We run unattended ice cream points in shopping centres, cinemas and stations, with general site staff and no technicians.
We need a vending kiosk in which a robot arm makes soft-serve sundaes in full view of the customer.

1. Deliver 200 kiosks a year.
2. Keep each within 1150 mm wide, 1400 mm deep and 2450 mm high, and under 500 kg empty. It is rolled into place on a level hall floor. Staff have 1 m clear all round.
3. Each site offers one earthed 230 V socket and 2000 W at peak, with no water supply and no drain.
4. The menu is one ice cream, two dry toppings and six sauces. A sundae is ready within 60 s.
5. Use our stock cup: 260 ml, 90 mm across the rim, 62 mm tall, nesting at 5.5 mm.
6. Carry at least 15 litres of mix and 180 cups between refills. Hold the mix at 5 °C or below in halls of up to 32 °C.
7. The arm must carry 1.5 kg at the cup's place, for larger tubs later.
8. Customers order and collect between 600 and 1100 mm above the floor. There is no cash; orders are paid by phone and redeemed by code.
9. A customer must never be able to reach the moving arm. Opening any service door must stop all dangerous motion, while the stored mix stays cold.
10. In a power cut the arm must not drop and ice cream must not run out.
11. People lean on kiosks. Glazing and sides must take a 500 N push.
12. Whatever moves in the mix must come out by hand for the daily wash.
13. The maker should be a machine builder with machining, casting, forging, sheet metal, welding, plastics, rubber, coating and electronics in house or at regular suppliers, and access to the usual catalogue parts.

---

**Where the arm can stand**

The size limit leaves a body about a metre wide. I take 980 mm, with 1125 mm from front skin to rear. Everything the customer watches goes into a chamber above a deck at 895 mm. Cold, electrics and stores go below and behind it.

The arm visits two cup droppers, the spout, the sauces, two toppings and the hand-over point. I put its base at the front left, 335 mm from the middle and 245 mm behind the front, so that it doesn't hide the spout. The far dropper is then 725 mm away and the nearest topping 395 mm.

A four-axis arm with horizontal links would keep the cup level by itself. For 725 mm it needs two links of about 370 mm, fork included. At the near topping its elbow stands √(370² − 198²) = 313 mm to one side, and the left wall is only 154 mm away. Bent the other way, the elbow goes through the window when it reaches the hand-over point. A six-axis arm folds its elbow upward, where there is room, so I take that.

Its upper arm is 245 mm and its forearm 280 mm, offset by 35 mm. The cup sits 238 mm beyond the wrist axis. Stretched out, that is 765 mm from the shoulder and 800 mm from the base axis.

**Torque, joint by joint**

The worst case is the arm level with 1.5 kg at the cup. I estimate the links beyond the shoulder at 5, 3, 2.5 and 1.5 kg.

- J2: the load gives 1.5 × 9.81 × 0.765 = 11 N m and the links about 33, so 44 N m. The reducer is rated at 52. The motor gives 0.64 × 1.5 × 100 × 0.7 = 67.
- J3: about 18 N m, against 21 at the reducer and 0.48 × 1.4 × 50 × 0.7 = 24 from the motor.
- J4 and J5: each can see about 4.7 N m, against reducers of 5.4. Their motors give 9.0 and 5.6.
- J6: a cup's centre hangs about 65 mm off its axis, so at most 1 N m against 3.
- J1 carries no weight in its direction of turning. It has 25 N m for acceleration.

Strain wave units are short, and a belt lets every motor but J6's stand beside its reducer's axis. A motor in line at J2 would reach 151 mm from the arm's middle plane; with the belt, the cover ends at 81 mm. J2, J3 and J5 get a second bearing opposite the reducer. There, belts run on one side and cables on the other. J1's cable sleeve is 18 mm inside, and the five braids through it fill about 36 % of that.

The links are milled from 6061, most of them in halves or with a screwed cheek or lid, because the drives must go in from the side. The base is a sand casting in A356 with 1° of draft, sunk under the deck on a 10 mm plate and four legs. The side covers are moulded ABS.

**Handing over the cup**

A hatch in the window would meet the height band, but a hand would enter the arm's room. Instead the arm sets the cup on a lift, which carries it down 200 mm to a hatch opening from 668 to 842 mm. The lift is a cage. When it is down, its roof fills the hole in the deck. The hatch opens only then, and arm and lift have no torque unless the hatch is shut. A light curtain and a safety edge stop the hatch itself.

**Ice cream that stays in**

A scraped cylinder of 90 mm bore and 300 mm length holds 1.9 litres. The hopper above feeds it by gravity, which saves a mix pump and its washing. At 170 mm depth the hopper holds 0.30 × 0.36 × 0.17 m³ = 18 litres.

The draw valve is a piston lifted 32 mm by a ball-screw actuator. A self-locking screw would stay open in a power cut, so I use one that runs back under 40 N and add a spring. At about 4.5 N/mm it gives 125 N shut and 270 N open, against 400 N from the actuator.

Four hand nuts free the door. It takes the piston with it, and the beater slides out forward, its scrapers loose on pins. The hopper's paddle lifts off a shaft that rises through a standpipe, so the hopper needs no shaft seal.

With 20 mm of foam at 0.035 W/mK, the hopper gains about 0.49 × 1.75 × 34 = 29 W in a compartment at 37 °C. One R290 unit cools both vessels through separate valves, so the hopper stays cold through a stop.

**Cups, toppings, water**

Nested cups cling, so merely letting go of the lowest isn't enough. Four geared cams carry its rim. As they turn, wedges push that cup off while blades hold the next. From the lowest rim to the tube's top is 599 mm, or 108 cups a tube.

Augers feed the dry toppings. Peristaltic pumps feed six sauces and the rinse water. Two 12 litre cans take the place of mains water and drain.

**Cabinet**

The frame is welded from 40 × 40 × 2 tube. Loaded, the kiosk weighs about 465 kg. Rocking on two castors, the heavier one would carry 233 kg or more, perhaps above its rating of 250. So the kiosk is rolled in empty and levelled on all four before it is filled. Even empty, rocking on two, the heavier one may carry 210 kg or more, so its true share has to be worked out before release.

At 200 a year sheet is laser-cut and bent: DC01 for skins, 304 where food or water lands. Roof cap and plinth are rounded and nearly a metre wide, so they are thermoformed. The window is 6 mm acrylic, bent hot round both corners. A 20 mm tube backs its head. With a wall of 1.5 mm, 500 N on a 945 mm span would give about 200 MPa, against the 235 of S235. That is a factor of 1.2, where 1.5 is usual for loads from people, so the tube's wall is 2.5 mm, which brings it down to about 140 MPa, a factor of 1.7. A stop on the deck backs its foot.

Motors, reducers, drives, screens, pumps, condensing unit, castors and locks are bought.

**Building and reaching it**

The frame is welded and coated first. The wired electrical box, lift and hatch follow, then the freezer, cooling unit and cans. The arm is built on the bench, harness threaded joint by joint, and lowered through the deck. The droppers go in before it. Skins, window and front close the cabinet.

Staff use four doors: cups on the right, the chamber on the left, mix and water at the rear. A cover in the left skin opens to the condenser's fins.

**Check against the brief**

- Size: met. 1024 mm over the side stop buttons, about 1251 mm from ordering screen to the rear hinges' stops, 2.2 m to the sign's tip. The rear doors need 0.9 m to swing.
- Mass: met by estimate, about 420 kg empty.
- Power: met by estimate for steady running, because beater and arm take turns. A compressor of 1050 W and the beater, which is rated at 550 W on its shaft and takes about 700 W, would leave 250 W for arm and controls. Screens, computer, lights and sauce cooler use about 170 W of that, too much beside an arm with 680 W of motors. The compressor can't pause for each sundae, as it stands only about ten starts an hour. So the condensing unit is one of 750 W, and the beater stands while the arm travels, with the hopper's valve open so that the compressor runs on. With about 850 W from the socket for the arm's motors, travelling then takes 750 + 170 + 850 = 1770 W. Drawing takes 750 + 170 + 700 = 1620 W, and a little more for circling the cup. The compressor's start and the servos' short peaks come on top; they must be added up. If they pass 2000 W, the drives must limit the servos' peaks, and a soft starter the compressor's. The true peak is to be measured, and what the smaller unit costs in sundaes an hour is to be tested.
- Menu, stock cup, no water supply or drain: met.
- 60 s: to be tested. J1, held to 45°/s, turns about 200° in a serving, 4.5 s. Lift, hatch, dropper and valve need about 11.5 s more. The rest is for the other axes, drawing and topping.
- Stores: met, 18 litres and 216 cups.
- 5 °C: to be tested, above all with the hopper nearly empty.
- 1.5 kg: met by estimate at every joint, held still at full stretch, but J2 to J5 have only 13 to 15 % in hand. Carrying it in motion isn't shown: the torque for starting and stopping is still to be calculated, and the drives' acceleration set by it.
- Heights: met. The hatch starts at 668 mm and the screen, which reads the codes, ends at about 939 mm.
- Customer and doors: met in the layout, by the lift's roof and a switch at each door, but for the cooling unit's fan, which may run on behind an open rear door. Its guard isn't in the model yet and must be added. Guard and stop sequence are to be tested.
- Power cut: J1 to J5 have brakes and the valve has its spring. J6 has none; a hanging cup's weight lies below that axis and steadies it. To be tested.
- 500 N push: the head tube itself holds, with a factor of 1.7; its fixings, the pane, doors and skins are to be tested.
- Daily wash: beater, piston and paddle come out by hand. The freezer's door lies about 0.6 m inside the left door, so that reach is to be tested.
- 200 a year: not shown. It takes the hours per kiosk and the maker's capacity to settle it.

Two more points stay open. The arm reaches further than its room, so the drives' safe position limits must keep it off the walls. The 3 mm shelf under the freezer has no bearer at mid-span and may sag by about 3 mm, so one must be welded in beneath it.

design.py (build123d, millimetres) builds the pieces and their assembly, and ends with product, the parts list, where each made piece names the folder of its shop programs. Part 1 of 7:

FILE: design.py
"""Soft-serve kiosk with a six-axis arm: cabinet, arm, freezer, dispensers and electrics."""

import math
from collections import namedtuple

from build123d import *


# ---------------------------------------------------------------- cabinet
SIDE = 490
FRONT = -615
REAR = 510  # 1230 deep with the ordering screen
CORNER = 70
SKIN = 1.5
INNER = SIDE - SKIN
JOINT_Y = -365  # the rounded front ends here and the flat sides begin
WALL_Y = -40
WALL = 2
UNDERSIDE_Z = 65
TRAY_Z = 135
FLOOR_Z = 140  # top of the base tray
BEAM_Z = 893  # top of the rails that carry deck and shelf
DECK_Z = 895
SHELF_Z = 896
SILL_Z = (884, 909)
HEAD_RAIL_Z = (1702, 1728)
ROOF_Z = 1846
ROOF_EDGE = 60
SHELL, SHELL_SEAM = 3, 0.5  # wall of roof cap and plinth, and the room at their trimmed edges
SHELL_DRAFT = 2.5
CEILING_Z = ROOF_Z - SHELL - WALL
RETURN_X = 400  # the side skins wrap round to here
PANE = 6
STRIP_Y = -350
STRIP_SCREW_Z = (1110, 1320, 1640, 1712)
HEAD_TUBE = (20, 2.5, 3)  # side, wall, corner: it backs the window's top edge
SILL_STOP = (3, 1)  # thickness, and its room behind the pane
STRIPE_Z = (156, 297)  # centres of the slots' ends
STRIPE_LEAN = 108
STRIPE_PITCH = 30
STRIPE_WIDTH = 9
STRIPE_COUNT = 36
STRIPE_END = 546  # along the skin from its middle: the outer slots stop short of the posts
HATCH_X = 285
HATCH_Z = (668, 842)
HATCH_WIDTH = 148
HATCH_TRAVEL = 185
HATCH_TOP = 840.5  # it shuts just under the safety edge, and passes no steel edge
SAFETY_EDGE, CURTAIN_BAR = (HATCH_WIDTH - 1, 28, 12), (12, 180, 12)
LIFT_Y, LIFT_PLATE = -512, (116, 106)
LIFT_TRAVEL = 200
BAY_SENSOR_AT, SENSOR_WINDOW = (-30, 77), 8  # from the middle of the hatch's sill
SPILL_TRAY, TRAY_WALL, TRAY_CORNER, TRAY_EDGE, TRAY_DRAFT = (144, 132, 28), 1.5, 12, 6, 3
END_SWITCH, END_SWITCH_GAP = (8, 8, 20), 0.8  # the gap to a carriage, which is of aluminium
SURROUND, SURROUND_CORNER, HATCH_LIGHT = (21, 11, 27), 22, 5  # beside, over and under the opening; the light runs round its rim
HATCH_LIGHT_WAY = (HATCH_X + HATCH_WIDTH / 2 + SURROUND[0] - HATCH_LIGHT / 2, 835)
DOOR_Y = (-300, -62)
DOOR_Z = (910, 1775)
DOOR_GAP = 2
SIDE_LOCK = (-86, 985)
TOP_LOCK = (SIDE_LOCK[0], 1690)  # the cup door's second lock
STILE, STILE_Y, STILE_Z = (10, 20, 1.5, 3), -128, (940, 1735)  # depth, width, wall and corner of the cup door's stiffener
DOOR_TUBE, DOOR_TUBE_INSET, DOOR_TUBE_FOOT = (15, 1.5, 3), 14, 1020  # side, wall and corner of the glazed door's frame, which starts over the lock
PANE_INSET, PANE_LAP = DOOR_TUBE_INSET + DOOR_TUBE[0] + 2, 8
CLEANING_WAY, CLEANING_RIM = (-195, -42, 205, 440), 7  # in the left skin, to the condenser's face; the duct's opening is smaller by the rim
CLEANING_SCREWS = [(y, z) for y in (CLEANING_WAY[0] + 20, CLEANING_WAY[1] - 20) for z in (CLEANING_WAY[2] - 10, CLEANING_WAY[3] + 10)]
SIDE_STOP_AT = (60, 1300)  # a stop button on each side, behind the door
SIDE_HINGE_Z = (1060, 1630)
LOCK_GRIP = 14
JAMB, JAMB_SPACER, JAMB_EDGES, DOOR_FOAM = 4, 8, (-9, 11), 12  # a shut side door squeezes its foam by 30 %
DOOR_SWITCH_Y = -120
LOCK_X = 416.5
DOOR_SWING = 110
SIGN_Y = -540
SIGN = 8  # thickness
SIGN_SCREWS = [(x, -505) for x in (-360, -120, 120, 360)]
CASTOR_AT = [(x, y) for x in (-345, 345) for y in (-495, 400)]
CASTOR_HEIGHT = 95
CASTOR_HOLES = [(x, y) for x in (-42, 42) for y in (-42, 42)]
PLINTH_SCREWS = [(-200, -450), (200, -450)]

TUBE, TUBE_WALL, TUBE_CORNER = 40, 2, 4  # the frame's square tube to EN 10219
POST_X = INNER - TUBE / 2
SPAN_X = INNER - TUBE
FRONT_POST_Y = -496
MIDDLE_POST_Y = WALL_Y + WALL + TUBE / 2
REAR_POST_Y = REAR - TUBE / 2
POST_TOP = 1781
FRONT_RAIL_Y = FRONT + SKIN + TUBE / 2
BEARER_X = (-200, 160)
SKIN_SCREW_Z = (220, 800, 930, 1250, 1700)
RAIL_SCREW_Y = -340
FRONT_SCREW_Z = (350, 820)
LOW_RAIL_Z, MID_RAIL_Z, TOP_RAIL_Z = FLOOR_Z + TUBE / 2, BEAM_Z - TUBE / 2, POST_TOP - TUBE / 2
CLINCH = {3: (4.2, 6.3, 1.5), 4: (5.4, 7.9, 2), 5: (6.4, 8.7, 2), 6: (8.7, 11, 4)}  # self-clinching nuts: hole, body, height
M3_CLINCH, M4_CLINCH, M5_CLINCH, M6_CLINCH = (sizes[0] for sizes in CLINCH.values())
WELD_NUT = (10.5, 0.9)  # DIN 929 M8: the hole for its collar, and the collar's height
RIVET_NUT = (6, 7, 10)  # M4: hole, head, length
ROOF_SCREWS = [(412, y) for y in (-330, 70, 470)]
GABLE_SCREW_X = (-300, 300)
REAR_DOORS = {"Lower": (FLOOR_Z + TUBE, BEAM_Z - TUBE), "Upper": (BEAM_Z, POST_TOP - TUBE)}

# ---------------------------------------------------------------- serving chamber
AD_SCREEN = (612, 366, 1647)  # width, height, height of its middle
AD_PICTURE = (598, 344)
PANE_ROOM = 1.2  # round a screen's glass
ORDER_SCREEN = (344, 214, 18)
ORDER_PICTURE = (310, 184)
ORDER_SCREEN_AT = (-669, 832)  # y and z of the middle of its back
ORDER_SCREEN_TILT = 20
BRACKET_Z = 772
SCREEN_BRACKET = 5
BRACKET_SCREWS = [(x, z) for x in (-18, 18) for z in (738, 756)]
FASCIA_X = (-203, 476)
FASCIA_Z = (1275, 1443)
FASCIA_Y = -150
FASCIA_CORNER = 90
PANEL_AT = (326, 1360)
PANEL = (224, 150)
PANEL_PICTURE = (200, 78)
SPEAKER_AT = (280, -95)
LED_STRIP = (700, 12, 8)
DARK_PLATE = (-91, 300, 1057, 1272)
DARK_PLATE_SCREWS = [(x, z) for x in (-45, 261) for z in (1122, 1219)]
BEZEL_SCREWS = [(26, z) for z in (1139, 1227)]  # in the dark plate, beside the bezel
NICHE_X = (-380, -90)
NICHE_Z = (930, 1058)
NICHE_BACK = 112
DRIP_X = (-290, 214)
DRIP_Y = (-195, -44)
DRIP_TOP = 930
DRAIN_AT, NICHE_DRAIN_AT, PAN_DRAIN_AT = (0, -120), (-235, 60), (40, 100)
NOZZLE_DROP = 2  # under the niche's roof
SPIGOT = (16, 1.5, 35)  # outside, wall, length
GROMMET_AT = (438, 915)
CAMERA_AT = (-390, -100)
CEILING_WAY_Z = 1824  # cables to camera, light and door switches
GROMMET, LARGE_GROMMET = (8, 14), (32, 40)  # bore, and the hole it sits in
SCREEN_WAY = (70, 820)  # the ordering screen's lead
WALL_WAYS = [GROMMET_AT, (120, AD_SCREEN[2]), *[(side * CAMERA_AT[0], CEILING_WAY_Z) for side in (-1, 1)]]

# ---------------------------------------------------------------- freezer
SPOUT_X = 122
CYLINDER_Z = 1183
CYLINDER = (100, 90, 300)  # outside, bore, length: 1.9 litres
NOSE_Y = -43
DOOR = (150, 126, 24)
DOOR_STUDS = [(x, y) for x in (-56, 56) for y in (-44, 44)]
DOOR_GROOVE = (91, 99, 2.3)  # inside, outside, depth: for an O-ring 92 x 3
PISTON = 24
PISTON_OUT = 54  # from the door's back face, so that a cup can circle under the spout
DOOR_SPIGOT, NOSE_RING = (89.8, 3), 124  # the door centres in the bore and bears on the ring
PISTON_ENDS = (-57, 83)
PISTON_GROOVES = (-49, 7)
PISTON_PIN = 75
SPOUT_SCREWS = (-17.5, 17.5)
DRAW_STROKE = 32
ACTUATOR_Z, ACTUATOR_LENGTH = 1347, 90
ACTUATOR_PLATE, ACTUATOR_WAY, ACTUATOR_SCREWS = (90, 58, 3), 52, [(-36, 0), (36, 0)]  # under an opening in the fascia's floor
SEAT_PIN, SPRING_FOOT = 88, 94  # over the cylinder's axis
DRAW_SPRING = (3, 32, 7.5, 98, ACTUATOR_Z - CYLINDER_Z - SPRING_FOOT)  # wire, outside, coils, free and fitted length: 125 N shut, 270 N open
SPOUT_SENSOR_AT = (SPOUT_X, -135)  # looks down past the door, into the cup
ACTUATOR_HOLES = [(x, y) for x in (-15.5, 15.5) for y in (-15.5, 15.5)]  # NEMA 17
BACK_LENGTH, BACK_FLOOR, BACK_FLANGE = 30, 4, (150, 10)
THERMAL_BREAK, BACK_SPIGOT = 10, 3.5
BRACKET_Y = NOSE_Y + CYLINDER[2] + BACK_LENGTH + THERMAL_BREAK
BRACKET_FEET = [(-55, 50), (55, 50)]
GEARBOX_PCD, GEARBOX_RECESS = 130, 94
NECK_Y, NECK, NECK_SEAT = 228, (22, 2), 48.5  # outside and wall; it stands on a flat, this far from the cylinder's axis
LAGGING, LAGGING_JOINT = 20, 240  # its thickness, and where its two parts meet
BEATER_RINGS, RING_LENGTH, BEATER_COLLAR = (84, 168, 252), 40, (8, 40)  # from the nose
SCRAPER_LENGTH, SCRAPER_PINS = 82, (-12, 12)
END_FLOAT = 0.4  # between the beater's collar and the bearing's flange
COIL_START = 40
PAN, PAN_Y = (330, 323, 20), 133  # under the cylinder
BEATER_TWIST, BEATER_RADIUS, BEATER_ROD = 216, 36, (8, 296)
HOPPER, HOPPER_CORNER = (300, 360, 205), 30  # 18 litres stand 170 deep
HOPPER_Y, HOPPER_Z = 30, 1320
HOPPER_TOP = HOPPER_Z + HOPPER[2]
HOPPER_COIL = (10, 1, 20, (10, 40, 290, 330))  # tube, wall, bend radius, and from the hopper's front: its ends, its near bends, and where it goes up and comes down a side
SIDE_RUNS, SOLDER_GAP = (75, 135), 0.05  # the coil's runs on each side, over those under the floor
FEED_TUBE = (20, 14, 182)  # outside, bore, height: its top stands over the mix
FLOOR_FOAM = 25
AGITATOR_AT, PROBE_AT = [(x, NECK_Y - HOPPER_Y) for x in (-85, 100)]  # in the hopper's floor
STANDPIPE, STANDPIPE_FLANGE, BUSH_HEAD = (28, 1.5, 180), 5, 4  # outside, wall, and its top, which stands over the mix
AGITATOR_SHAFT, AGITATOR_TOP, PADDLE_SLOT = 12, 202, (3.2, 10)
PADDLE, PADDLE_LEGS, PADDLE_BLADE = 3, (17, 29), (55, 8, 50)  # thickness; inner and outer radius; radius, foot and top
STAND_X, STAND_Y, STAND_TAB = 172, (30, 294), 30
STAND_FEET = [(x, y) for x in (-186, 186) for y in (STAND_Y[0] + 30, STAND_Y[1] - 30)]
REGULATOR_AT, REGULATOR = (STAND_Y[0] + 20, 1140), (30, 130, 22)  # on the left stand; across, long, and its axis over its foot

# ---------------------------------------------------------------- dispensers
DROPPER_X = 376
DROPPER_Y = (-390, -226)
DROPPER_Z = (1100, 1242)
DROPPER_RADIUS = 88
DROPPER_PLATE = 4
SUPPORT_X = (305, 470)
SUPPORT_Y = -142
SUPPORT_Z = (1019, 1171)
SUPPORT_SCREWS = [(350, 1032), (446, 1032)]
SUPPORT_TOP_SCREWS, DROPPER_BACK_Z = [(335, 1155), (420, 1155)], (1110, 1200)  # from behind, into the housing's back
SUPPORT_WAY = (445, 1150)
CUP_TUBE = (98, 2.5, 1757)  # outside, wall, top
TUBE_SOCKET, TUBE_SEAT_Z, THROAT = 99.4, 98, 102.4  # the socket takes extruded tube up to 1 oversize
FINGER_HOLE = (25, 70)  # across, and above the tube's foot
PHOTO_SENSOR, DROPPER_PLUG = (12, 20, 32), (24, 24, 51)
CUP_RIM, CUP_PITCH, CUPS = 90, 5.5, 42
CUP_FOOT, CUP_SHOULDER = (30, 60), (0.5, 8)  # radius and depth of a cup's foot; taper and depth of its shoulder
RING_TEETH, PINION_TEETH = 108, 20  # module 1
CAM_RADIUS = (RING_TEETH + PINION_TEETH) / 2
LEDGE_Z = 54  # the lowest rim, above the dropper's plate
CUP_FALL = (-0.2, DROPPER_Z[0] + DROPPER_PLATE + LEDGE_Z - CUP_FOOT[1] - DECK_Z)  # from tight in the stack to the deck
CAM_Z, CAM_POST, CAM_JOURNAL = LEDGE_Z - 2, 10, (6, 11)  # each cam turns on a post
CAM_DRUM = CAM_RADIUS - CUP_RIM / 2 - 0.5
GEAR_Z = (66, 74)
BRIDGE_Z = (74.5, 82.5)
PILLARS = [(x, y) for x in (-72, 72) for y in (0, DROPPER_Y[1] - DROPPER_Y[0])]
TOPPING_X = (-330, -215)
TOPPING_BLOCK = (50, 130, 44)
TOPPING_OUT, TOPPING_IN = 25, 85
TOPPING_SCREWS = [(-18, 58), (18, 58)]
CANISTER_HEIGHT = 280
HOLDER_Z = 1150
JAM_AT, JAM_NOZZLE, JAM_HOSE = (-165, 35), (10, 1, 30), 14  # the hoses have a bore of 10
PUMP_X = [30 + 48 * k for k in range(7)]  # the rinse water and six jams
PUMP_Y, PUMP_Z, PUMP_RACK = 400, 680, 3  # just over the bottles
PUMP_RACK_FEET = [(x, PUMP_Y + 30) for x in (PUMP_X[0] - 14, PUMP_X[-1] + 14)]
GEAR_MOTOR_PCD, GEAR_MOTOR_LENGTH, GEAR_MOTOR_FLATS = 19, 52, 4
MOTOR_PLATE, MOTOR_PLATE_SCREWS = (50, 40, 3), [(-19, 0), (19, 0)]
HUB_START, HUB_BORE, HUB_SCREW, AUGER_SEAL = 3.5, 14, 10, (16, 28, 7)  # over the motor's face; its depth; from the hub's end

# ---------------------------------------------------------------- under the deck
BOX_X, BOX_Y, BOX_TOP = (300, 444), (-360, 170), 800  # electrical box
BOX_MIDDLE, BOX_FLOOR, LID_SCREW_Z = sum(BOX_Y) / 2, 6, (230, 760)
BOX_SCREWS = [(y, z) for y in (BOX_Y[0] + 12, BOX_Y[1] - 12) for z in LID_SCREW_Z]
STRAP_SCREWS = [(BOX_MIDDLE + y, z) for y in (-12, 12) for z in LID_SCREW_Z]
FAN, FAN_AT = (80, 25, 71.5), (385, 250)  # frame, depth, pitch of its holes
BOX_FEET = [(x, y) for x in (325, 420) for y in (-320, 130)]
EARTH_AT, FRAME_EARTH_AT, MAIN_SWITCH_AT = (120, 260), (262, 40), (372, 612)
RAIL_Z = (685, 535, 395)
RAIL_LENGTH = 460
BOARD = (160, 100, 1.6)
BOARD_HOLES = [(x, y) for x in (-75, 0, 75) for y in (-45, 45)]
BOARD_INLET, BOARD_SERIAL, BOARD_SENSORS = (74, -32), (-72, -34), (-28, -43)  # where their leads plug in
BOARD_ENCODERS, BOARD_PROBES, BOARD_STOP_LOOP = (10, -43), (-46, -43), (28, 5)
SOCKET_ROW, SOCKETS = 35, {"Motion board": (9, 16.2), "Dispenser board": (17, 8.8)}  # outputs: how many, and their pitch
BOARD_AT = {"Motion board": (-210, 250), "Dispenser board": (10, 250)}
CONDENSER_AT = (-245, 235)
CONDENSER_HOLES = [(x, y) for x in (-175, 175) for y in (-195, 195)]
COOLER_AT = (220, 322)
BOTTLES = [(x, y) for x in (-115, 0, 115) for y in (-55, 55)]
DUCT_X, DUCT_Y, DUCT_HEIGHT = (-442, -46), (-195, 507), 314  # the condensing unit's own air way
DUCT_SCREWS = [(DUCT_X[1] + 13, y) for y in (-150, 60, 420)]
DUCT_WAYS = [(115, 410), (165, 410)]  # leads and capillaries, suction line
VALVE_AT, VALVE_SCREWS = [(250, 340), (320, 340)], (-12, 12)  # for the cylinder and for the hopper
BAFFLE_Y = 12.5
HOOD = (100, 50, 160)  # leads outside air to the box's fan
WATER_CANS, CAN_Z = [(-345, 340), (-150, 340)], FLOOR_Z + DUCT_HEIGHT  # fresh and waste: on the duct, just inside the door
CAN, CAN_NECK = (190, 290, 235), 25
STAGE_LENGTH, STAGE_FACE, CARRIAGE_BACK, CARRIAGE_AT = 320, 38, 12, 280
STAGE_SCREWS = (40, 240)
CARRIAGE_HOLES = [(x, CARRIAGE_AT + z) for x in (-14, 14) for z in (-20, 20)]
LIFT_STAGE = (HATCH_X, -407, 570)
HATCH_STAGE = (BEARER_X[1], -556, 520)

# ---------------------------------------------------------------- arm
# Each link is drawn from the side: x forward, y up, z toward the window.
# Belts lie on the far side, cables on the near side.
ARM_AT = (-335, -370)
FOOT_Z = 735
TURRET_Z = 906
SHOULDER = (35, 171)
UPPER_ARM = 245
ELBOW_OFFSET = 35
ELBOW_LENGTH = 80
FOREARM = 200
WRIST_LENGTH, SLEEVE_LENGTH, FLANGE_THICK = 44, 68, 10
CUP_REACH, FORK_DROP = 100, 38
UPPER_ARM_RISE, FOREARM_FALL = 56.5, 81  # degrees from level
PILOT = 2  # each link sits this deep on its reducer's output

BASE_X, BASE_Y = 70, (-75, 150)
BASE_HEIGHT, BASE_TOP, BASE_WALL, BASE_FOOT = 136, 24, 9, 10
BASE_SCREWS = [(x, y) for x in (-58, 58) for y in (-63, 138)]
FOOT_HOLES = [(x, y) for x in (-82, 82) for y in (-40, 115)]
J1_PILLARS = [(x, y) for x in (-44, 44) for y in (70, 116)]
J1_PILLAR = 35
COLLAR_PCD, COLLAR_BORE = 124, 100
PLUG_X, PLUG_AT, PLUG_PAD = 69, (37.5, 60), (124, 54, 10)  # the harness connector on the base
PLUG_WAY, PLUG_HOLES = (82, 35, 5), [(y, z) for y in (-51.5, 51.5) for z in (-16, 16)]  # bulkhead housing of size 16 B
ARM_LEGS = [(x, y) for x in (-90, 90) for y in (-75, 145)]

# Outlines are chains of circles (x, y, radius), anticlockwise; a negative radius is a hollow.
TURRET_OUTLINE = [(-58, 14, 14), (60, 14, 14), (-22, 50, 100), (115, 102, -40), (*SHOULDER, 65), (-72, 154, -40), (-17, 70, 55)]
TURRET_BODY = [(-58, 14, 14), (60, 14, 14), (50, 76, 24), (-42, 70, 30)]
TURRET_ROOM = (-46, 46, 11, 93)
TURRET_POCKET = [(-28, 36, 17), (8, 56, 42), (*SHOULDER, 45)]
TURRET_HALF, CHEEK_OUT, TURRET_FLOOR = 47, 68, 53
TURRET_SCREWS = [(-58, 33), (-56, 76), (60, 30), (58, 78)]
TURRET_DOWELS = [(-59, 54), (60, 54)]
TURRET_COVER_SCREWS = [(-66, 17), (-40, 105), (35, 232), (70, 110), (67, 9)]
TURRET_CREASE = (190, -10, 180)
J2_SEAT = -28

KINK = (128, 56)
UPPER_OUTLINE = [(*KINK, 62), (126, -118, -110), (UPPER_ARM, 0, 55), (112, -109, 220)]
UPPER_BODY = [(0, 0, 60), (135, -85, -88), (135, 22, 14), (150, 92, 16), (112, 62, 42), (2, 116, -55)]
UPPER_HALF, UPPER_FLOOR = 46, 52
UPPER_WALL, UPPER_DEEP, POCKET_CORNER = 6, 36, 8.5  # of the hollow in each half
UPPER_SCREWS = [(136, 21), (148, 89)]
HUB_SCREWS = [(-12, -43), (-26, 36)]
UPPER_DOWELS = [(22, -40), (85, 80)]
UPPER_COVER_SCREWS = [(138, 116), (250, 53), (194, -22), (108, -2)]
UPPER_CREASE = (-100, -228, 370)

ELBOW_OUTLINE = [(-58, -33, 20), (0, 0, 55), (75, -62, -40), (100, -8, 14), (100, 66, 14), (-16, 10, 70)]
ELBOW_LID = [(-52, -26, 9), (0, 0, 42), (56, 2, 10), (56, 57, 10), (-16, 10, 57)]
ELBOW_HALF, ELBOW_EDGE, ELBOW_FLOOR, ELBOW_LEDGE = 45, 12, -24, 35
LID_SCREWS = [(12, 62), (-8, -35), (-28, 42)]
LID_RECESS = (6, 30, 56, 65.5, 3)  # the oblong in which the first screw sits
J4_BRACKET_SCREWS, J4_BRACKET_FOOT = [(14, 31), (14, 46)], (24.5, 52.5)

FORE_ENDS = (57, FOREARM)
FORE_RADIUS = 43
FORE_OUTLINE = [(x, 0, FORE_RADIUS) for x in FORE_ENDS]
FORE_REAR, FORE_CROTCH = 17, 130
FORE_HALF, FORE_FLOOR, FORE_OUT = 31, 37, 44
FORE_SCREWS = [(x, y) for x in (46, 114) for y in (-35, 35)]
FORE_DOWELS = [(62, 35), (97, -35)]
FORE_COVER_SCREWS = [(x, y) for x in (80, 177) for y in (-38, 38)]
WRIST_OUTLINE = [(0, 0, 39), (50, -23, 8), (50, 23, 8)]
WRIST_HALF, WRIST_EDGE = 30, 3
SLEEVE_PCD, SLEEVE_BULKHEAD = 51, 50
INPUT_HUB, INPUT_SCREW = 5, 2  # J6's wave generator: its hub's end and its set screw, behind the reducer's back
DRIVER_WAY, DRIVER_SEAT, DRIVER_THREAD = 3.3, (9, 29.5), 7  # under the wrist sleeve, to that set screw: the hole, its spot face (across, from the axis), the M4 of its plug
TOOL_PCD = 31.5  # ISO 9409-1-31.5-4-M5
TOOL_PIN = (0, TOOL_PCD / 2)
SLEEVE_GAP = 1  # between a hollow reducer's bore and its cable sleeve
TURRET_PLUG, FORE_PLUG = (56, 7), (40, 6)  # plugged holes for the driver, and their walls
SLEEVE_BARB, SLEEVE_SLIT = 0.4, 3
COVER, COVER_CREASE = 13, 1.5
COVER_RIM = [(0, -0.5), (4, -0.7), (10, -4), (COVER, -9)]  # height, and how far inside the link's outline
COVER_WALL, COVER_HOLE = 2.5, 3.6
SCALLOP, SCALLOP_FLOOR = 11.6, 2.5
BIG_BEARING, SMALL_BEARING = (50, 65, 7), (30, 42, 7)
SEAT_GRIP, AXLE_PLAY, AXLE_FLOAT = 0.02, 0.02, 0.5  # seats N7; the inner ring slides to its own place on the axle, and retaining compound sets it there

# Strain wave units: the flange seats on z = 0, the output faces up, the input ends at -reach
Reducer = namedtuple("Reducer", "od flange pcd screws body depth out out_d out_pcd out_screws out_m bore in_d in_pcd reach")
HOLLOW_20 = Reducer(95, 8, 84, 12, 74, 25.5, 19, 62, 46, 8, 4, 21, 34, 27.5, 31.5)
HOLLOW_14 = Reducer(74, 7, 64, 8, 54, 26, 19, 45, 34, 8, 3, 14, 27, 20.5, 32.5)
SHORT_17 = Reducer(79, 7, 71, 8, 62, 12, 17, 50, 38, 8, 3, 0, 10, 0, 26)
SHORT_14 = Reducer(66, 6, 58, 8, 50, 7, 15, 40, 28, 6, 3, 0, 8, 0, 21)
SHORT_11 = Reducer(58, 6, 51, 6, 42, 10, 16, 28, 13, 4, 3, 0, 12, 0, 10)
# Servo motors: the face lies on z = 0, the shaft points up
Servo = namedtuple("Servo", "frame length pilot pcd screws m shaft shaft_length")
SERVO_200_BRAKE = Servo(60, 92, 50, 70, 4, 4, 14, 28)
SERVO_150_BRAKE = Servo(40, 106, 30, 46, 2, 4, 8, 25)
SERVO_50_BRAKE = Servo(40, 80, 30, 46, 2, 4, 8, 20)
SERVO_30 = Servo(28, 48, 20, 30, 2, 3, 5, 16)
# Belt stages, from the reducer's seat: teeth of both pulleys and the belt, the way to the motor, its face, the belt's middle
BELT_PITCH, BELT_WIDTH, PULLEY_WIDTH = 3, 9, 12
Stage = namedtuple("Stage", "reducer servo driven driving belt angle face middle")
STAGES = {
    "J1": Stage(HOLLOW_20, SERVO_200_BRAKE, 45, 30, 101, 90, -57, -37.5),
    "J2": Stage(HOLLOW_20, SERVO_200_BRAKE, 45, 30, 116, 257, -TURRET_HALF - J2_SEAT, -37.5),
    "J3": Stage(SHORT_17, SERVO_150_BRAKE, 28, 20, 120, 157, 0, -20),
    "J4": Stage(HOLLOW_14, SERVO_50_BRAKE, 32, 20, 50, 270, -54, -38.5),
    "J5": Stage(SHORT_14, SERVO_50_BRAKE, 20, 20, 92, 180, 0, -15),
}
J1_SEAT_Z = TURRET_Z + PILOT - HOLLOW_20.out
DRIVER_WAY_Z = SLEEVE_LENGTH - SHORT_11.depth - INPUT_SCREW


# ================================================================ sketches and features
def polar(radius, degrees, centre=(0, 0)):
    return (centre[0] + radius * math.cos(math.radians(degrees)), centre[1] + radius * math.sin(math.radians(degrees)))


def circle_of(pcd, count, start=0, centre=(0, 0)):
    return [polar(pcd / 2, start + 360 * k / count, centre) for k in range(count)]


def shifted(points, x, y):
    return [(u + x, v + y) for u, v in points]


def square_of(pitch, centre=(0, 0)):
    return shifted([(x * pitch / 2, y * pitch / 2) for x in (-1, 1) for y in (-1, 1)], *centre)


def disc(d, *centres):
    with BuildSketch() as sketch:
        with Locations(*(centres or [(0, 0)])):
            Circle(d / 2)
    return sketch.sketch


def rect(x0, x1, y0, y1, r=0):
    with BuildSketch() as sketch:
        with Locations(((x0 + x1) / 2, (y0 + y1) / 2)):
            RectangleRounded(abs(x1 - x0), abs(y1 - y0), r) if r else Rectangle(abs(x1 - x0), abs(y1 - y0))
    return sketch.sketch


def centred(width, height, r=0, at=(0, 0)):
    return rect(at[0] - width / 2, at[0] + width / 2, at[1] - height / 2, at[1] + height / 2, r)


def slots(length, width, angle, *centres):
    """Round-ended slots; length is between the centres of the ends."""
    with BuildSketch() as sketch:
        with Locations(*centres):
            SlotCenterToCenter(length, width, rotation=angle)
    return sketch.sketch


def hexagon(across_flats, *centres):
    with BuildSketch() as sketch:
        with Locations(*(centres or [(0, 0)])):
            RegularPolygon(across_flats / 2, 6, major_radius=False)
    return sketch.sketch


def contour(circles, grow=0):
    """The outline that a belt would take round a chain of circles."""
    circles = [(x, y, r + grow) for x, y, r in circles]
    pairs = list(zip(circles, circles[1:] + circles[:1]))
    normals = [math.degrees(math.atan2(b[1] - a[1], b[0] - a[0]) - math.acos((a[2] - b[2]) / math.dist(a[:2], b[:2]))) for a, b in pairs]
    edges = []
    for k, (a, b) in enumerate(pairs):
        sweep = (normals[k] - normals[k - 1]) % 360 - (360 if a[2] < 0 else 0)
        edges.append(Edge.make_three_point_arc(*(polar(a[2], normals[k - 1] + sweep * f, a) for f in (0, 0.5, 1))))
        edges.append(Edge.make_line(polar(a[2], normals[k], a), polar(b[2], normals[k], b)))
    return Face(Wire(edges))


def rounded(corners, radii):
    """Lines through the corners, with an arc at each one that has a radius."""
    edges, start = [], corners[0]
    for before, corner, after, radius in zip(corners, corners[1:], corners[2:], radii):
        back, on = (before - corner).normalized(), (after - corner).normalized()
        half = math.acos(back.dot(on)) / 2
        enter, leave = corner + back * radius / math.tan(half), corner + on * radius / math.tan(half)
        if (enter - start).length > 1e-6:
            edges.append(Edge.make_line(start, enter))
        if radius:
            edges.append(Edge.make_three_point_arc(enter, corner + (back + on).normalized() * (radius / math.sin(half) - radius), leave))
        start = leave
    return edges + [Edge.make_line(start, corners[-1])]


def polygon(*points):
    """A closed outline; a third number rounds that corner. The first corner stays sharp."""
    corners = [Vector(*p[:2]) for p in (*points, points[0])]
    return Face(Wire(rounded(corners, [p[2] if len(p) > 2 else 0 for p in points[1:]])))


def strip(thickness, *points):
    """The section of a bent sheet. It lies left of the line through the points; a third number is a bend's inside radius."""
    near = [Vector(*p[:2]) for p in points]
    ways = [(b - a).normalized() for a, b in zip(near, near[1:])]
    lefts = [Vector(-w.Y, w.X) for w in (ways[0], *ways, ways[-1])]
    far = [p + (a + b) * thickness / (1 + a.dot(b)) for p, a, b in zip(near, lefts, lefts[1:])]
    bends = [(p[2], a.cross(b).Z > 0) for p, a, b in zip(points[1:-1], ways, ways[1:])]
    sides = rounded(near, [r + thickness * left for r, left in bends]) + rounded(far, [r + thickness * (not left) for r, left in bends])
    return Face(Wire(sides + [Edge.make_line(near[0], far[0]), Edge.make_line(near[-1], far[-1])]))


def gear(teeth, backlash, phase=0):
    """Involute teeth of module 1 and 20 degrees."""
    pitch, root, tip = teeth / 2, teeth / 2 - 1.25, teeth / 2 + 1
    base = pitch * math.cos(math.radians(20))

    def involute(radius):
        angle = math.acos(min(base / radius, 1))
        return math.tan(angle) - angle

    def flank(radius, side, middle):
        return polar(radius, middle + side * math.degrees((math.pi / 2 - backlash) / teeth + involute(pitch) - involute(radius)))

    edges, low = [], max(root, base)
    for k in range(teeth):
        middle = phase + 360 * k / teeth
        for side in (-1, 1):
            edges.append(Edge.make_three_point_arc(*(flank(r, side, middle) for r in (low, pitch, tip))))
            if low > root:
                edges.append(Edge.make_line(flank(root, side, middle), flank(low, side, middle)))
        edges.append(Edge.make_line(flank(tip, -1, middle), flank(tip, 1, middle)))
        edges.append(Edge.make_line(flank(root, 1, middle), flank(root, -1, middle + 360 / teeth)))
    return Face(Wire(edges))


ALONG_Y = Plane.XZ  # sketches in x and z; its normal is -y
ALONG_X = Plane.YZ  # sketches in y and z


def pad(sketch, start, end, plane=Plane.XY, mode=Mode.ADD):
    """Extrudes a sketch between two coordinates along x, y or z, whichever is square to the plane."""
    way = plane.z_dir * (-1 if plane is ALONG_Y else 1)
    extrude((Pos(way * start) * plane.location * sketch).faces(), amount=end - start, dir=way, mode=mode)


def cut(sketch, start, end, plane=Plane.XY):
    pad(sketch, start, end, plane, Mode.SUBTRACT)


def turn(*profile, at=(0, 0), mode=Mode.ADD):
    """Revolves a profile of (radius, z) about an axis along z."""
    revolve(Pos(*at) * Plane.XZ.location * polygon(*profile), Axis((*at, 0), (0, 0, 1)), mode=mode)


def lead_in(d, z, way, at=(0, 0), size=0.5):
    """Chamfers the mouth of a bore that opens at z; way is +1 if it opens upward."""
    turn((0, z), (d / 2 + size, z), (d / 2, z - way * size), (0, z - way * size), at=at, mode=Mode.SUBTRACT)


def countersink(d, z, way, *centres):
    for at in centres:
        turn((0, z), (d / 2, z), (0, z - way * d / 2), at=at, mode=Mode.SUBTRACT)


def bossed(room, bosses, d, radius):
    """A pocket's outline, less a rib from its wall to each boss, with its corners rounded for the cutter."""
    with BuildSketch() as sketch:
        add(room)
        for at in bosses:
            wall = room.outer_wire().closest_points(Vertex(*at, 0))[0]
            angle = math.degrees(math.atan2(wall.Y - at[1], wall.X - at[0])) + 180 * (not room.is_inside((*at, 0)))
            add(slots(40, d, angle, polar(20, angle, at)), mode=Mode.SUBTRACT)
        offset(amount=-radius)
        offset(amount=radius)
    return sketch.sketch


def on_rim(circles, points):
    """Moves each point to the middle of the rim that a cover is screwed to."""
    rim = contour(circles, -5).outer_wire()
    return [tuple(rim.closest_points(Vertex(*p, 0))[0])[:2] for p in points]


def centres(stage):
    """The distance between the pulleys that the stage's belt gives."""
    straight = BELT_PITCH * (stage.belt - (stage.driven + stage.driving) / 2)
    step = BELT_PITCH * (stage.driven - stage.driving) / math.pi
    return (straight + math.sqrt(straight**2 - 2 * step**2)) / 4


def motor_at(stage, axis):
    return polar(centres(stage), stage.angle, axis)


def motor_holes(stage, axis):
    """As the motor's own holes lie once it is turned to face its belt."""
    return circle_of(stage.servo.pcd, stage.servo.screws, stage.angle + (45 if stage.face < stage.middle else -45), motor_at(stage, axis))


def motor_mount(stage, axis, start, end, plane=Plane.XY):
    """Slots for the motor's pilot and screws, in which it slides to tension the belt."""
    cut(slots(2, stage.servo.pilot + 0.2, stage.angle, motor_at(stage, axis)), start, end, plane)
    cut(slots(2, stage.servo.m + 0.5, stage.angle, *motor_holes(stage, axis)), start, end, plane)


def flange_holes(stage, axis):
    return circle_of(stage.reducer.pcd, stage.reducer.screws, stage.angle, axis)


def output_holes(reducer, axis=(0, 0)):
    return circle_of(reducer.out_pcd, reducer.out_screws, 0, axis)


# ================================================================ arm: made pieces
def base_section(z, inset, radius):
    inset += z * math.tan(math.radians(1))
    return Pos(0, 0, z) * rect(-BASE_X + inset, BASE_X - inset, BASE_Y[0] + inset, BASE_Y[1] - inset, radius)


def base_room(z):
    return base_section(z, BASE_WALL - 2.4, 38)


def base_outside(low, high):
    with BuildPart() as body:
        loft([base_section(z, -2.4, 12).face() for z in (low, high)])
        extrude(Pos(0, 0, low) * rect(-92, 92, BASE_Y[0] - 5, BASE_Y[1] + 5, 12), amount=BASE_FOOT - low, taper=1)
        fillet(body.faces().filter_by(Axis.Z).sort_by(Axis.Z)[1].inner_wires()[0].edges(), 2)
    return body.part


def make_base():
    """Sand casting with 1 degree of draft, sunk under the deck"""
    with BuildPart() as base:
        add(base_outside(0, BASE_HEIGHT))
        loft([base_room(z).face() for z in (0, BASE_HEIGHT)], mode=Mode.SUBTRACT)
        cut(disc(8, *FOOT_HOLES), 0, BASE_FOOT)
        cut(disc(6, *BASE_SCREWS), BASE_HEIGHT - 19, BASE_HEIGHT)
        cut(centred(*PLUG_PAD, PLUG_AT), PLUG_X, BASE_X + 5, ALONG_X)
        cut(centred(*PLUG_WAY, PLUG_AT) + disc(4, *shifted(PLUG_HOLES, *PLUG_AT)), BASE_X - 15, PLUG_X, ALONG_X)
    return base.part


def make_base_top():
    """Carries J1's reducer, with its motor hanging underneath"""
    seat = J1_SEAT_Z - FOOT_Z - BASE_HEIGHT
    with BuildPart() as top:
        pad(rect(-BASE_X, BASE_X, *BASE_Y, 12), 0, BASE_TOP)
        cut(disc(HOLLOW_20.od + 3), seat, BASE_TOP)
        cut(disc(HOLLOW_20.body), 0, seat)
        lead_in(HOLLOW_20.body, seat, 1)
        cut(disc(3, *flange_holes(STAGES["J1"], (0, 0))), 0, seat)
        cut(disc(6.6, *BASE_SCREWS), 0, BASE_TOP)
        cut(disc(11, *BASE_SCREWS), BASE_TOP - 9, BASE_TOP)
        cut(disc(5, *J1_PILLARS), 0, 16)
        cut(disc(4, *circle_of(COLLAR_PCD, 4, 45)), BASE_TOP - 12, BASE_TOP)
    return top.part


def make_j1_motor_plate():
    """Slides on its four screws, which a key reaches through the arm plate, to tension the belt"""
    with BuildPart() as plate:
        pad(rect(-53, 53, 58, 130, 12), 0, 4)
        motor_mount(STAGES["J1"], (0, 0), 0, 4)
        cut(slots(4, 5.5, STAGES["J1"].angle, *J1_PILLARS), 0, 4)
    return plate.part


def make_apron():
    """Closes the deck round the arm's base"""
    with BuildPart() as apron:
        pad(rect(-105, 105, BASE_Y[0] - 15, BASE_Y[1] + 15, 15), 0, SKIN)
        cut(disc(COLLAR_BORE), 0, SKIN)
        cut(disc(4.5, *circle_of(COLLAR_PCD, 4, 45)), 0, SKIN)
    return apron.part


def make_collar():
    with BuildPart() as collar:
        turn((COLLAR_BORE / 2, 0), (75, 0), (75, 6), (73.5, 7.5), (COLLAR_BORE / 2, 7.5))
        cut(disc(4.5, *circle_of(COLLAR_PCD, 4, 45)), 0, 7.5)
        countersink(9, 7.5, 1, *circle_of(COLLAR_PCD, 4, 45))
    return collar.part


def cable_sleeve(reducer, length, wall):
    """Keeps the harness off the spinning bore of a hollow reducer; slit, so that its barb snaps behind the link's wall"""
    r = (reducer.bore - SLEEVE_GAP) / 2 - 0.025
    barb = [(r, -wall - 0.8), (r + SLEEVE_BARB, -wall - 0.2), (r + SLEEVE_BARB, -wall - 0.05), (r, -wall - 0.05)]
    with BuildPart() as sleeve:
        turn((r - 0.975, -length), (r - 0.3, -length), (r, -length + 0.5), *barb, (r, 0), (r + 2, 0), (r + 2, 1.5), (r - 0.5, 1.5), (r - 0.975, 1))
        cut(rect(0, r + 3, -SLEEVE_SLIT / 2, SLEEVE_SLIT / 2), -length, 1.5)
    return sleeve.part


J1_SLEEVE, J4_SLEEVE = (HOLLOW_20, 74, TURRET_ROOM[2] - PILOT), (HOLLOW_14, 72, 7)


def make_j1_sleeve():
    return cable_sleeve(*J1_SLEEVE)


def make_j4_sleeve():
    return cable_sleeve(*J4_SLEEVE)


def make_turret_body():
    """Sits on J1's output and holds J2's motor; the hole on top lets a driver reach the output's screws."""
    floor, roof = TURRET_ROOM[2:]
    with BuildPart() as body:
        pad(contour(TURRET_BODY), -TURRET_HALF, TURRET_HALF)
        cut(rect(*TURRET_ROOM, 9), -TURRET_HALF, TURRET_HALF)
        cut(disc(HOLLOW_20.out_d), 0, PILOT, ALONG_Y)
        cut(disc(HOLLOW_20.bore - SLEEVE_GAP), 0, floor, ALONG_Y)
        cut(disc(4.5, *output_holes(HOLLOW_20)), 0, floor, ALONG_Y)
        cut(disc(TURRET_PLUG[0]), roof, 101, ALONG_Y)
        for side in (-1, 1):
            cut(disc(5, *TURRET_SCREWS), side * (TURRET_HALF - 14), side * TURRET_HALF)
            cut(disc(6, *TURRET_DOWELS), side * (TURRET_HALF - 9), side * TURRET_HALF)
    return body.part


def dowel_seats(dowels, start, end):
    """The first dowel enters a reamed hole, the second a slot that points at it."""
    (x0, y0), (x1, y1) = dowels
    cut(disc(6, dowels[0]) + slots(2, 6.02, math.degrees(math.atan2(y1 - y0, x1 - x0)), dowels[1]), start, end)


def turret_cheek(side):
    pad(contour(TURRET_OUTLINE), side * TURRET_HALF, side * CHEEK_OUT)
    cut(contour(TURRET_POCKET), side * TURRET_FLOOR, side * CHEEK_OUT)
    cut(disc(5.5, *TURRET_SCREWS), side * TURRET_HALF, side * CHEEK_OUT)
    cut(disc(10, *TURRET_SCREWS), side * (TURRET_HALF + 11), side * CHEEK_OUT)
    dowel_seats(TURRET_DOWELS, side * TURRET_HALF, side * (TURRET_HALF + 9))
    cut(disc(3, *on_rim(TURRET_OUTLINE, TURRET_COVER_SCREWS)), side * (CHEEK_OUT - 9), side * CHEEK_OUT)


def stub_axle(bearing, at, face):
    """A hollow axle under an inner face: it carries a joint's second bearing and passes the harness."""
    r, end = (bearing[0] - AXLE_PLAY) / 2, face - 1 - bearing[2]
    turn((0, face), (r + 2, face), (r + 2, face - 1 + AXLE_FLOAT), (r, face - 1 + AXLE_FLOAT), (r, end + 0.5), (r - 0.5, end), (0, end), at=at)
    cut(disc(bearing[0] - 8, at), end, face + 10)


def bearing_seat(bearing, face):
    cut(disc(bearing[1] - SEAT_GRIP), face - bearing[2], face)
    lead_in(bearing[1] - SEAT_GRIP, face, 1)


def make_turret_drive_cheek():
    with BuildPart() as cheek:
        turret_cheek(-1)
        pad(disc(HOLLOW_20.od + 2, SHOULDER), -TURRET_HALF, J2_SEAT)  # reaches into the upper arm's hub
        cut(disc(HOLLOW_20.body, SHOULDER), -TURRET_FLOOR, J2_SEAT)
        lead_in(HOLLOW_20.body, J2_SEAT, 1, SHOULDER)
        cut(disc(3, *flange_holes(STAGES["J2"], SHOULDER)), J2_SEAT - 11, J2_SEAT)
        motor_mount(STAGES["J2"], SHOULDER, -TURRET_FLOOR, -TURRET_HALF)
    return cheek.part


def make_turret_cable_cheek():
    with BuildPart() as cheek:
        turret_cheek(1)
        stub_axle(BIG_BEARING, SHOULDER, TURRET_HALF)
        cut(contour([(-28, 36, 14), (8, 56, 30)]), TURRET_HALF, TURRET_FLOOR)
    return cheek.part


J3_AT = (UPPER_ARM, 0)
J3_MOTOR_AT = motor_at(STAGES["J3"], J3_AT)


def upper_arm_half(side):
    pad(contour(UPPER_BODY), 0, side * UPPER_HALF)
    pad(contour(UPPER_OUTLINE), side * UPPER_HALF, side * CHEEK_OUT)
    cut(contour(UPPER_OUTLINE, -10), side * UPPER_FLOOR, side * CHEEK_OUT)
    cut(disc(3, *on_rim(UPPER_OUTLINE, UPPER_COVER_SCREWS)), side * (CHEEK_OUT - 9), side * CHEEK_OUT)

def make_upper_arm_drive_half():
    output = J2_SEAT + HOLLOW_20.out
    with BuildPart() as half:
        upper_arm_half(-1)
        cut(disc(6, *UPPER_DOWELS), -9, 0)
        cut(disc(HOLLOW_20.od + 6), -UPPER_HALF, output - PILOT)
        cut(disc(HOLLOW_20.out_d), output - PILOT, output)
        cut(disc(4.5, *output_holes(HOLLOW_20)), output, 0)
        cut(bossed((contour(UPPER_BODY, -UPPER_WALL) - disc(HOLLOW_20.od + 6 + 2 * UPPER_WALL)).face(), UPPER_SCREWS + UPPER_DOWELS[1:], 16, POCKET_CORNER), -UPPER_DEEP, 0)
        cut(disc(60, J3_MOTOR_AT), -UPPER_HALF, 0)
        motor_mount(STAGES["J3"], J3_AT, -UPPER_FLOOR, -UPPER_HALF)
        cut(disc(SHORT_17.body, J3_AT), -UPPER_FLOOR, -UPPER_HALF)
        lead_in(SHORT_17.body, -UPPER_HALF, 1, J3_AT)
        cut(disc(3, *flange_holes(STAGES["J3"], J3_AT)), -UPPER_FLOOR, -UPPER_HALF)
        cut(disc(5, *HUB_SCREWS), output - PILOT, 0)
        cut(disc(5, *UPPER_SCREWS), -14, 0)
    return half.part


def make_upper_arm_cable_half():
    with BuildPart() as half:
        upper_arm_half(1)
        dowel_seats(UPPER_DOWELS, 0, 9)
        cut(bossed(contour(UPPER_BODY, -UPPER_WALL), UPPER_SCREWS + UPPER_DOWELS + HUB_SCREWS, 16, POCKET_CORNER), 0, UPPER_DEEP)
        cut(disc(58), 0, UPPER_HALF)
        bearing_seat(BIG_BEARING, UPPER_HALF)
        cut(disc(60, J3_MOTOR_AT), 0, UPPER_FLOOR)
        stub_axle(SMALL_BEARING, J3_AT, UPPER_HALF)
        cut(disc(5.5, *UPPER_SCREWS, *HUB_SCREWS), 0, UPPER_FLOOR)
        cut(disc(10, *HUB_SCREWS), 20, UPPER_HALF)
    return half.part


J4_AT = (ELBOW_OFFSET, 0)  # on the elbow's front face
J4_BORE_END = 45
J4_FACE = ELBOW_LENGTH + STAGES["J4"].face


def make_elbow():
    output = SHORT_17.out - UPPER_HALF
    with BuildPart() as elbow:
        pad(contour(ELBOW_OUTLINE), -ELBOW_HALF, ELBOW_HALF)
        fillet(elbow.edges().filter_by(Axis.Z, reverse=True), ELBOW_EDGE)
        split(bisect_by=Plane.YZ.offset(ELBOW_LENGTH), keep=Keep.BOTTOM)
        cut(disc(SHORT_17.od + 3), -ELBOW_HALF, output - PILOT)
        cut(disc(SHORT_17.out_d), output - PILOT, output)
        cut(disc(3.4, *output_holes(SHORT_17)), output, ELBOW_FLOOR)
        cut(bossed(contour(ELBOW_LID, -2.5), LID_SCREWS, 9, POCKET_CORNER), ELBOW_FLOOR, ELBOW_HALF)
        cut(contour(ELBOW_LID), ELBOW_LEDGE, ELBOW_HALF)
        cut(disc(3, *LID_SCREWS), ELBOW_LEDGE - 9, ELBOW_LEDGE)
        cut(disc(4, *J4_BRACKET_SCREWS), ELBOW_FLOOR - 10, ELBOW_FLOOR)
        cut(disc(HOLLOW_14.body, J4_AT), J4_BORE_END, ELBOW_LENGTH, ALONG_X)
        cut(disc(3, *circle_of(HOLLOW_14.pcd, HOLLOW_14.screws, 0, J4_AT)), ELBOW_LENGTH - 8, ELBOW_LENGTH, ALONG_X)
    return elbow.part


def make_elbow_lid():
    with BuildPart() as lid:
        pad(contour(ELBOW_LID, -0.05), ELBOW_LEDGE, ELBOW_HALF)
        cut(disc(SMALL_BEARING[1] - 4), ELBOW_LEDGE, ELBOW_HALF)
        bearing_seat(SMALL_BEARING, ELBOW_HALF)
        cut(disc(3.4, *LID_SCREWS), ELBOW_LEDGE, ELBOW_HALF)
        cut(rect(*LID_RECESS) + disc(6, *LID_SCREWS[1:]), ELBOW_HALF - 4, ELBOW_HALF)
    return lid.part


def make_j4_bracket():
    """Holds J4's motor under the harness. It slides on its foot, whose screws a driver reaches from the lid's side, to tension the belt"""
    face, floor = J4_FACE + 3, ELBOW_FLOOR
    motor = (ELBOW_OFFSET - centres(STAGES["J4"]), 0)
    near, far = J4_BRACKET_FOOT
    edge = near - 3
    with BuildPart() as bracket:
        pad(strip(3, (6, floor), (face, floor, 3), (face, floor + 12)), near, far, ALONG_Y)
        pad(polygon((edge, floor + 6), (far, floor + 6), (far, floor + 14), (edge, floor + 14, 3), (edge, 23, 3), (-23, 23, 3), (-23, floor + 2, 3), (edge, floor + 2)), J4_FACE, face, ALONG_X)
        cut(disc(SERVO_50_BRAKE.pilot + 0.2, motor) + disc(4.5, *circle_of(SERVO_50_BRAKE.pcd, 2, 45, motor)), J4_FACE, face, ALONG_X)
        cut(slots(2, 4.5, 90, *J4_BRACKET_SCREWS), floor, floor + 3)
    return bracket.part


J5_AT = (FOREARM, 0)


def forearm_cheek(side, pocket):
    pad(polygon((FORE_REAR, -FORE_RADIUS), (FOREARM + FORE_RADIUS, -FORE_RADIUS, FORE_RADIUS), (FOREARM + FORE_RADIUS, FORE_RADIUS, FORE_RADIUS), (FORE_REAR, FORE_RADIUS)), side * FORE_HALF, side * FORE_OUT)
    cut(contour(FORE_OUTLINE, pocket - FORE_RADIUS), side * FORE_FLOOR, side * FORE_OUT)
    cut(disc(3, *FORE_COVER_SCREWS), side * (FORE_OUT - 9), side * FORE_OUT)


def make_forearm():
    """Sits on J4's output and holds J5's motor; the hole in the crotch lets a driver reach the output's screws."""
    with BuildPart() as forearm:
        pad(rect(FORE_REAR, FORE_CROTCH, -FORE_RADIUS, FORE_RADIUS), -FORE_HALF, FORE_HALF)
        forearm_cheek(-1, 33)
        pad(disc(2 * FORE_RADIUS - 1), 1, FORE_REAR, ALONG_X)
        cut(disc(HOLLOW_14.od + 3), 1, FORE_REAR, ALONG_X)
        cut(disc(HOLLOW_14.out_d), FORE_REAR, HOLLOW_14.out, ALONG_X)
        cut(rect(HOLLOW_14.out + 7, FORE_CROTCH - FORE_PLUG[1], -29, 29, 9), -FORE_HALF, FORE_HALF)
        cut(disc(3.4, *output_holes(HOLLOW_14)), FORE_REAR, 30, ALONG_X)
        cut(disc(HOLLOW_14.bore - SLEEVE_GAP), FORE_REAR, 30, ALONG_X)
        cut(disc(FORE_PLUG[0]), FORE_CROTCH - 10, FORE_CROTCH, ALONG_X)
        motor_mount(STAGES["J5"], J5_AT, -FORE_FLOOR, -FORE_HALF)
        cut(disc(SHORT_14.body, J5_AT), -FORE_FLOOR, -FORE_HALF)
        lead_in(SHORT_14.body, -FORE_HALF, 1, J5_AT)
        cut(disc(3, *flange_holes(STAGES["J5"], J5_AT)), -FORE_FLOOR, -FORE_HALF)
        cut(disc(4, *FORE_SCREWS), FORE_HALF - 12, FORE_HALF)
        cut(disc(6, *FORE_DOWELS), FORE_HALF - 9, FORE_HALF)
    return forearm.part


def make_forearm_cheek():
    with BuildPart() as cheek:
        forearm_cheek(1, 27)
        stub_axle(SMALL_BEARING, J5_AT, FORE_HALF)
        cut(contour([(FORE_ENDS[0], 0, 20), (*motor_at(STAGES["J5"], J5_AT), 26)]), FORE_HALF, FORE_FLOOR)  # for the harness and the motor's end
        cut(disc(4.5, *FORE_SCREWS), FORE_HALF, FORE_OUT)
        cut(disc(8, *FORE_SCREWS), FORE_HALF + 8, FORE_OUT)
        dowel_seats(FORE_DOWELS, FORE_HALF, FORE_HALF + 9)
    return cheek.part


def make_wrist():
    output = SHORT_14.out - FORE_HALF
    with BuildPart() as wrist:
        pad(contour(WRIST_OUTLINE), -WRIST_HALF, WRIST_HALF)
        fillet(wrist.edges().filter_by(Axis.Z, reverse=True), WRIST_EDGE)
        split(bisect_by=Plane.YZ.offset(WRIST_LENGTH), keep=Keep.BOTTOM)
        cut(disc(SHORT_14.od + 3), -WRIST_HALF, output - PILOT)
        cut(disc(SHORT_14.out_d), output - PILOT, output)
        cut(disc(SMALL_BEARING[1] - 4), output + 5, WRIST_HALF)
        bearing_seat(SMALL_BEARING, WRIST_HALF)
        cut(disc(3.4, *output_holes(SHORT_14)), output, output + 5)
        cut(disc(44), WRIST_LENGTH - PILOT, WRIST_LENGTH, ALONG_X)
        cut(disc(14), 0, WRIST_LENGTH, ALONG_X)
        cut(disc(3, *circle_of(SLEEVE_PCD, 4, 45)), WRIST_LENGTH - 8, WRIST_LENGTH, ALONG_X)
    return wrist.part


def make_wrist_sleeve():
    """Holds J6's motor behind a bulkhead and its reducer in front"""
    seat, wall, end = SHORT_11.body / 2, SLEEVE_BULKHEAD, SLEEVE_LENGTH
    with BuildPart() as sleeve:
        turn((20, -1.8), (21.6, -1.8), (21.98, -1.4), (21.98, 0), (29.5, 0), (30, 0.5), (30, end - 0.5), (29.5, end), (seat + 0.5, end), (seat, end - 0.5),
             (seat, wall + 4), (SERVO_30.pilot / 2, wall + 4), (SERVO_30.pilot / 2, wall), (20, wall))
        cut(disc(3.4, *circle_of(SERVO_30.pcd, 2, 45)), wall, wall + 4)
        cut(disc(3.4, *circle_of(SLEEVE_PCD, 4, 45)), 0, end)
        cut(disc(6, *circle_of(SLEEVE_PCD, 4, 45)), 25, end)
        cut(disc(3, *circle_of(SHORT_11.pcd, SHORT_11.screws)), end - 9, end)
        cut(disc(DRIVER_SEAT[0], (0, DRIVER_WAY_Z)), -30, -DRIVER_SEAT[1], ALONG_Y)
        cut(disc(4, (0, DRIVER_WAY_Z)), -DRIVER_SEAT[1], DRIVER_THREAD - DRIVER_SEAT[1], ALONG_Y)
        cut(disc(DRIVER_WAY, (0, DRIVER_WAY_Z)), -DRIVER_SEAT[1], 0, ALONG_Y)
    return sleeve.part


def make_tool_flange():
    """ISO 9409-1-31.5-4-M5, with a skirt over the reducer's screws"""
    pilot = SHORT_11.out_d / 2
    with BuildPart() as flange:
        turn((0, 0), (pilot, 0), (pilot, -PILOT), (22, -PILOT), (22, -6), (29.5, -6), (30, -5.5), (30, FLANGE_THICK - 1), (29, FLANGE_THICK),
             (10.5, FLANGE_THICK), (10, FLANGE_THICK - 0.5), (10, 5), (0, 5))
        cut(disc(3.4, *output_holes(SHORT_11)), 0, 5)
        cut(disc(5, *circle_of(TOOL_PCD, 4, 45)), 1.5, FLANGE_THICK)
        cut(disc(5, TOOL_PIN), FLANGE_THICK - 5, FLANGE_THICK)
    return flange.part


def make_cup_fork():
    """Catches a cup of 90 under its rim"""
    with BuildPart() as fork:
        pad(strip(3, (-FORK_DROP, CUP_REACH + 34), (-FORK_DROP, 0, 3), (26, 0)), -26, 26, ALONG_X)
        pad(polygon((-26, 30), (26, 30), (54, CUP_REACH - 30, 40), (54, CUP_REACH + 34, 10), (-54, CUP_REACH + 34, 10), (-54, CUP_REACH - 30, 40)), -FORK_DROP, 3 - FORK_DROP, ALONG_Y)
        cut(disc(84, (0, CUP_REACH)), -FORK_DROP, 3 - FORK_DROP, ALONG_Y)
        cut(rect(-36, 36, CUP_REACH, CUP_REACH + 40), -FORK_DROP, 3 - FORK_DROP, ALONG_Y)
        cut(disc(5.5, *circle_of(TOOL_PCD, 4, 45)), 0, 3)
    return fork.part


def scallops(circles, screws, side, grow):
    """The drafted hollows in which the screws' heads sit, or, grown, the bosses under them."""
    for at in on_rim(circles, screws):
        low = -1 if grow else SCALLOP_FLOOR
        turn((0, side * low), (SCALLOP / 2 + grow - 0.4, side * low), (SCALLOP / 2 + grow, side * (COVER + 1)), (0, side * (COVER + 1)), at=at, mode=Mode.SUBTRACT)
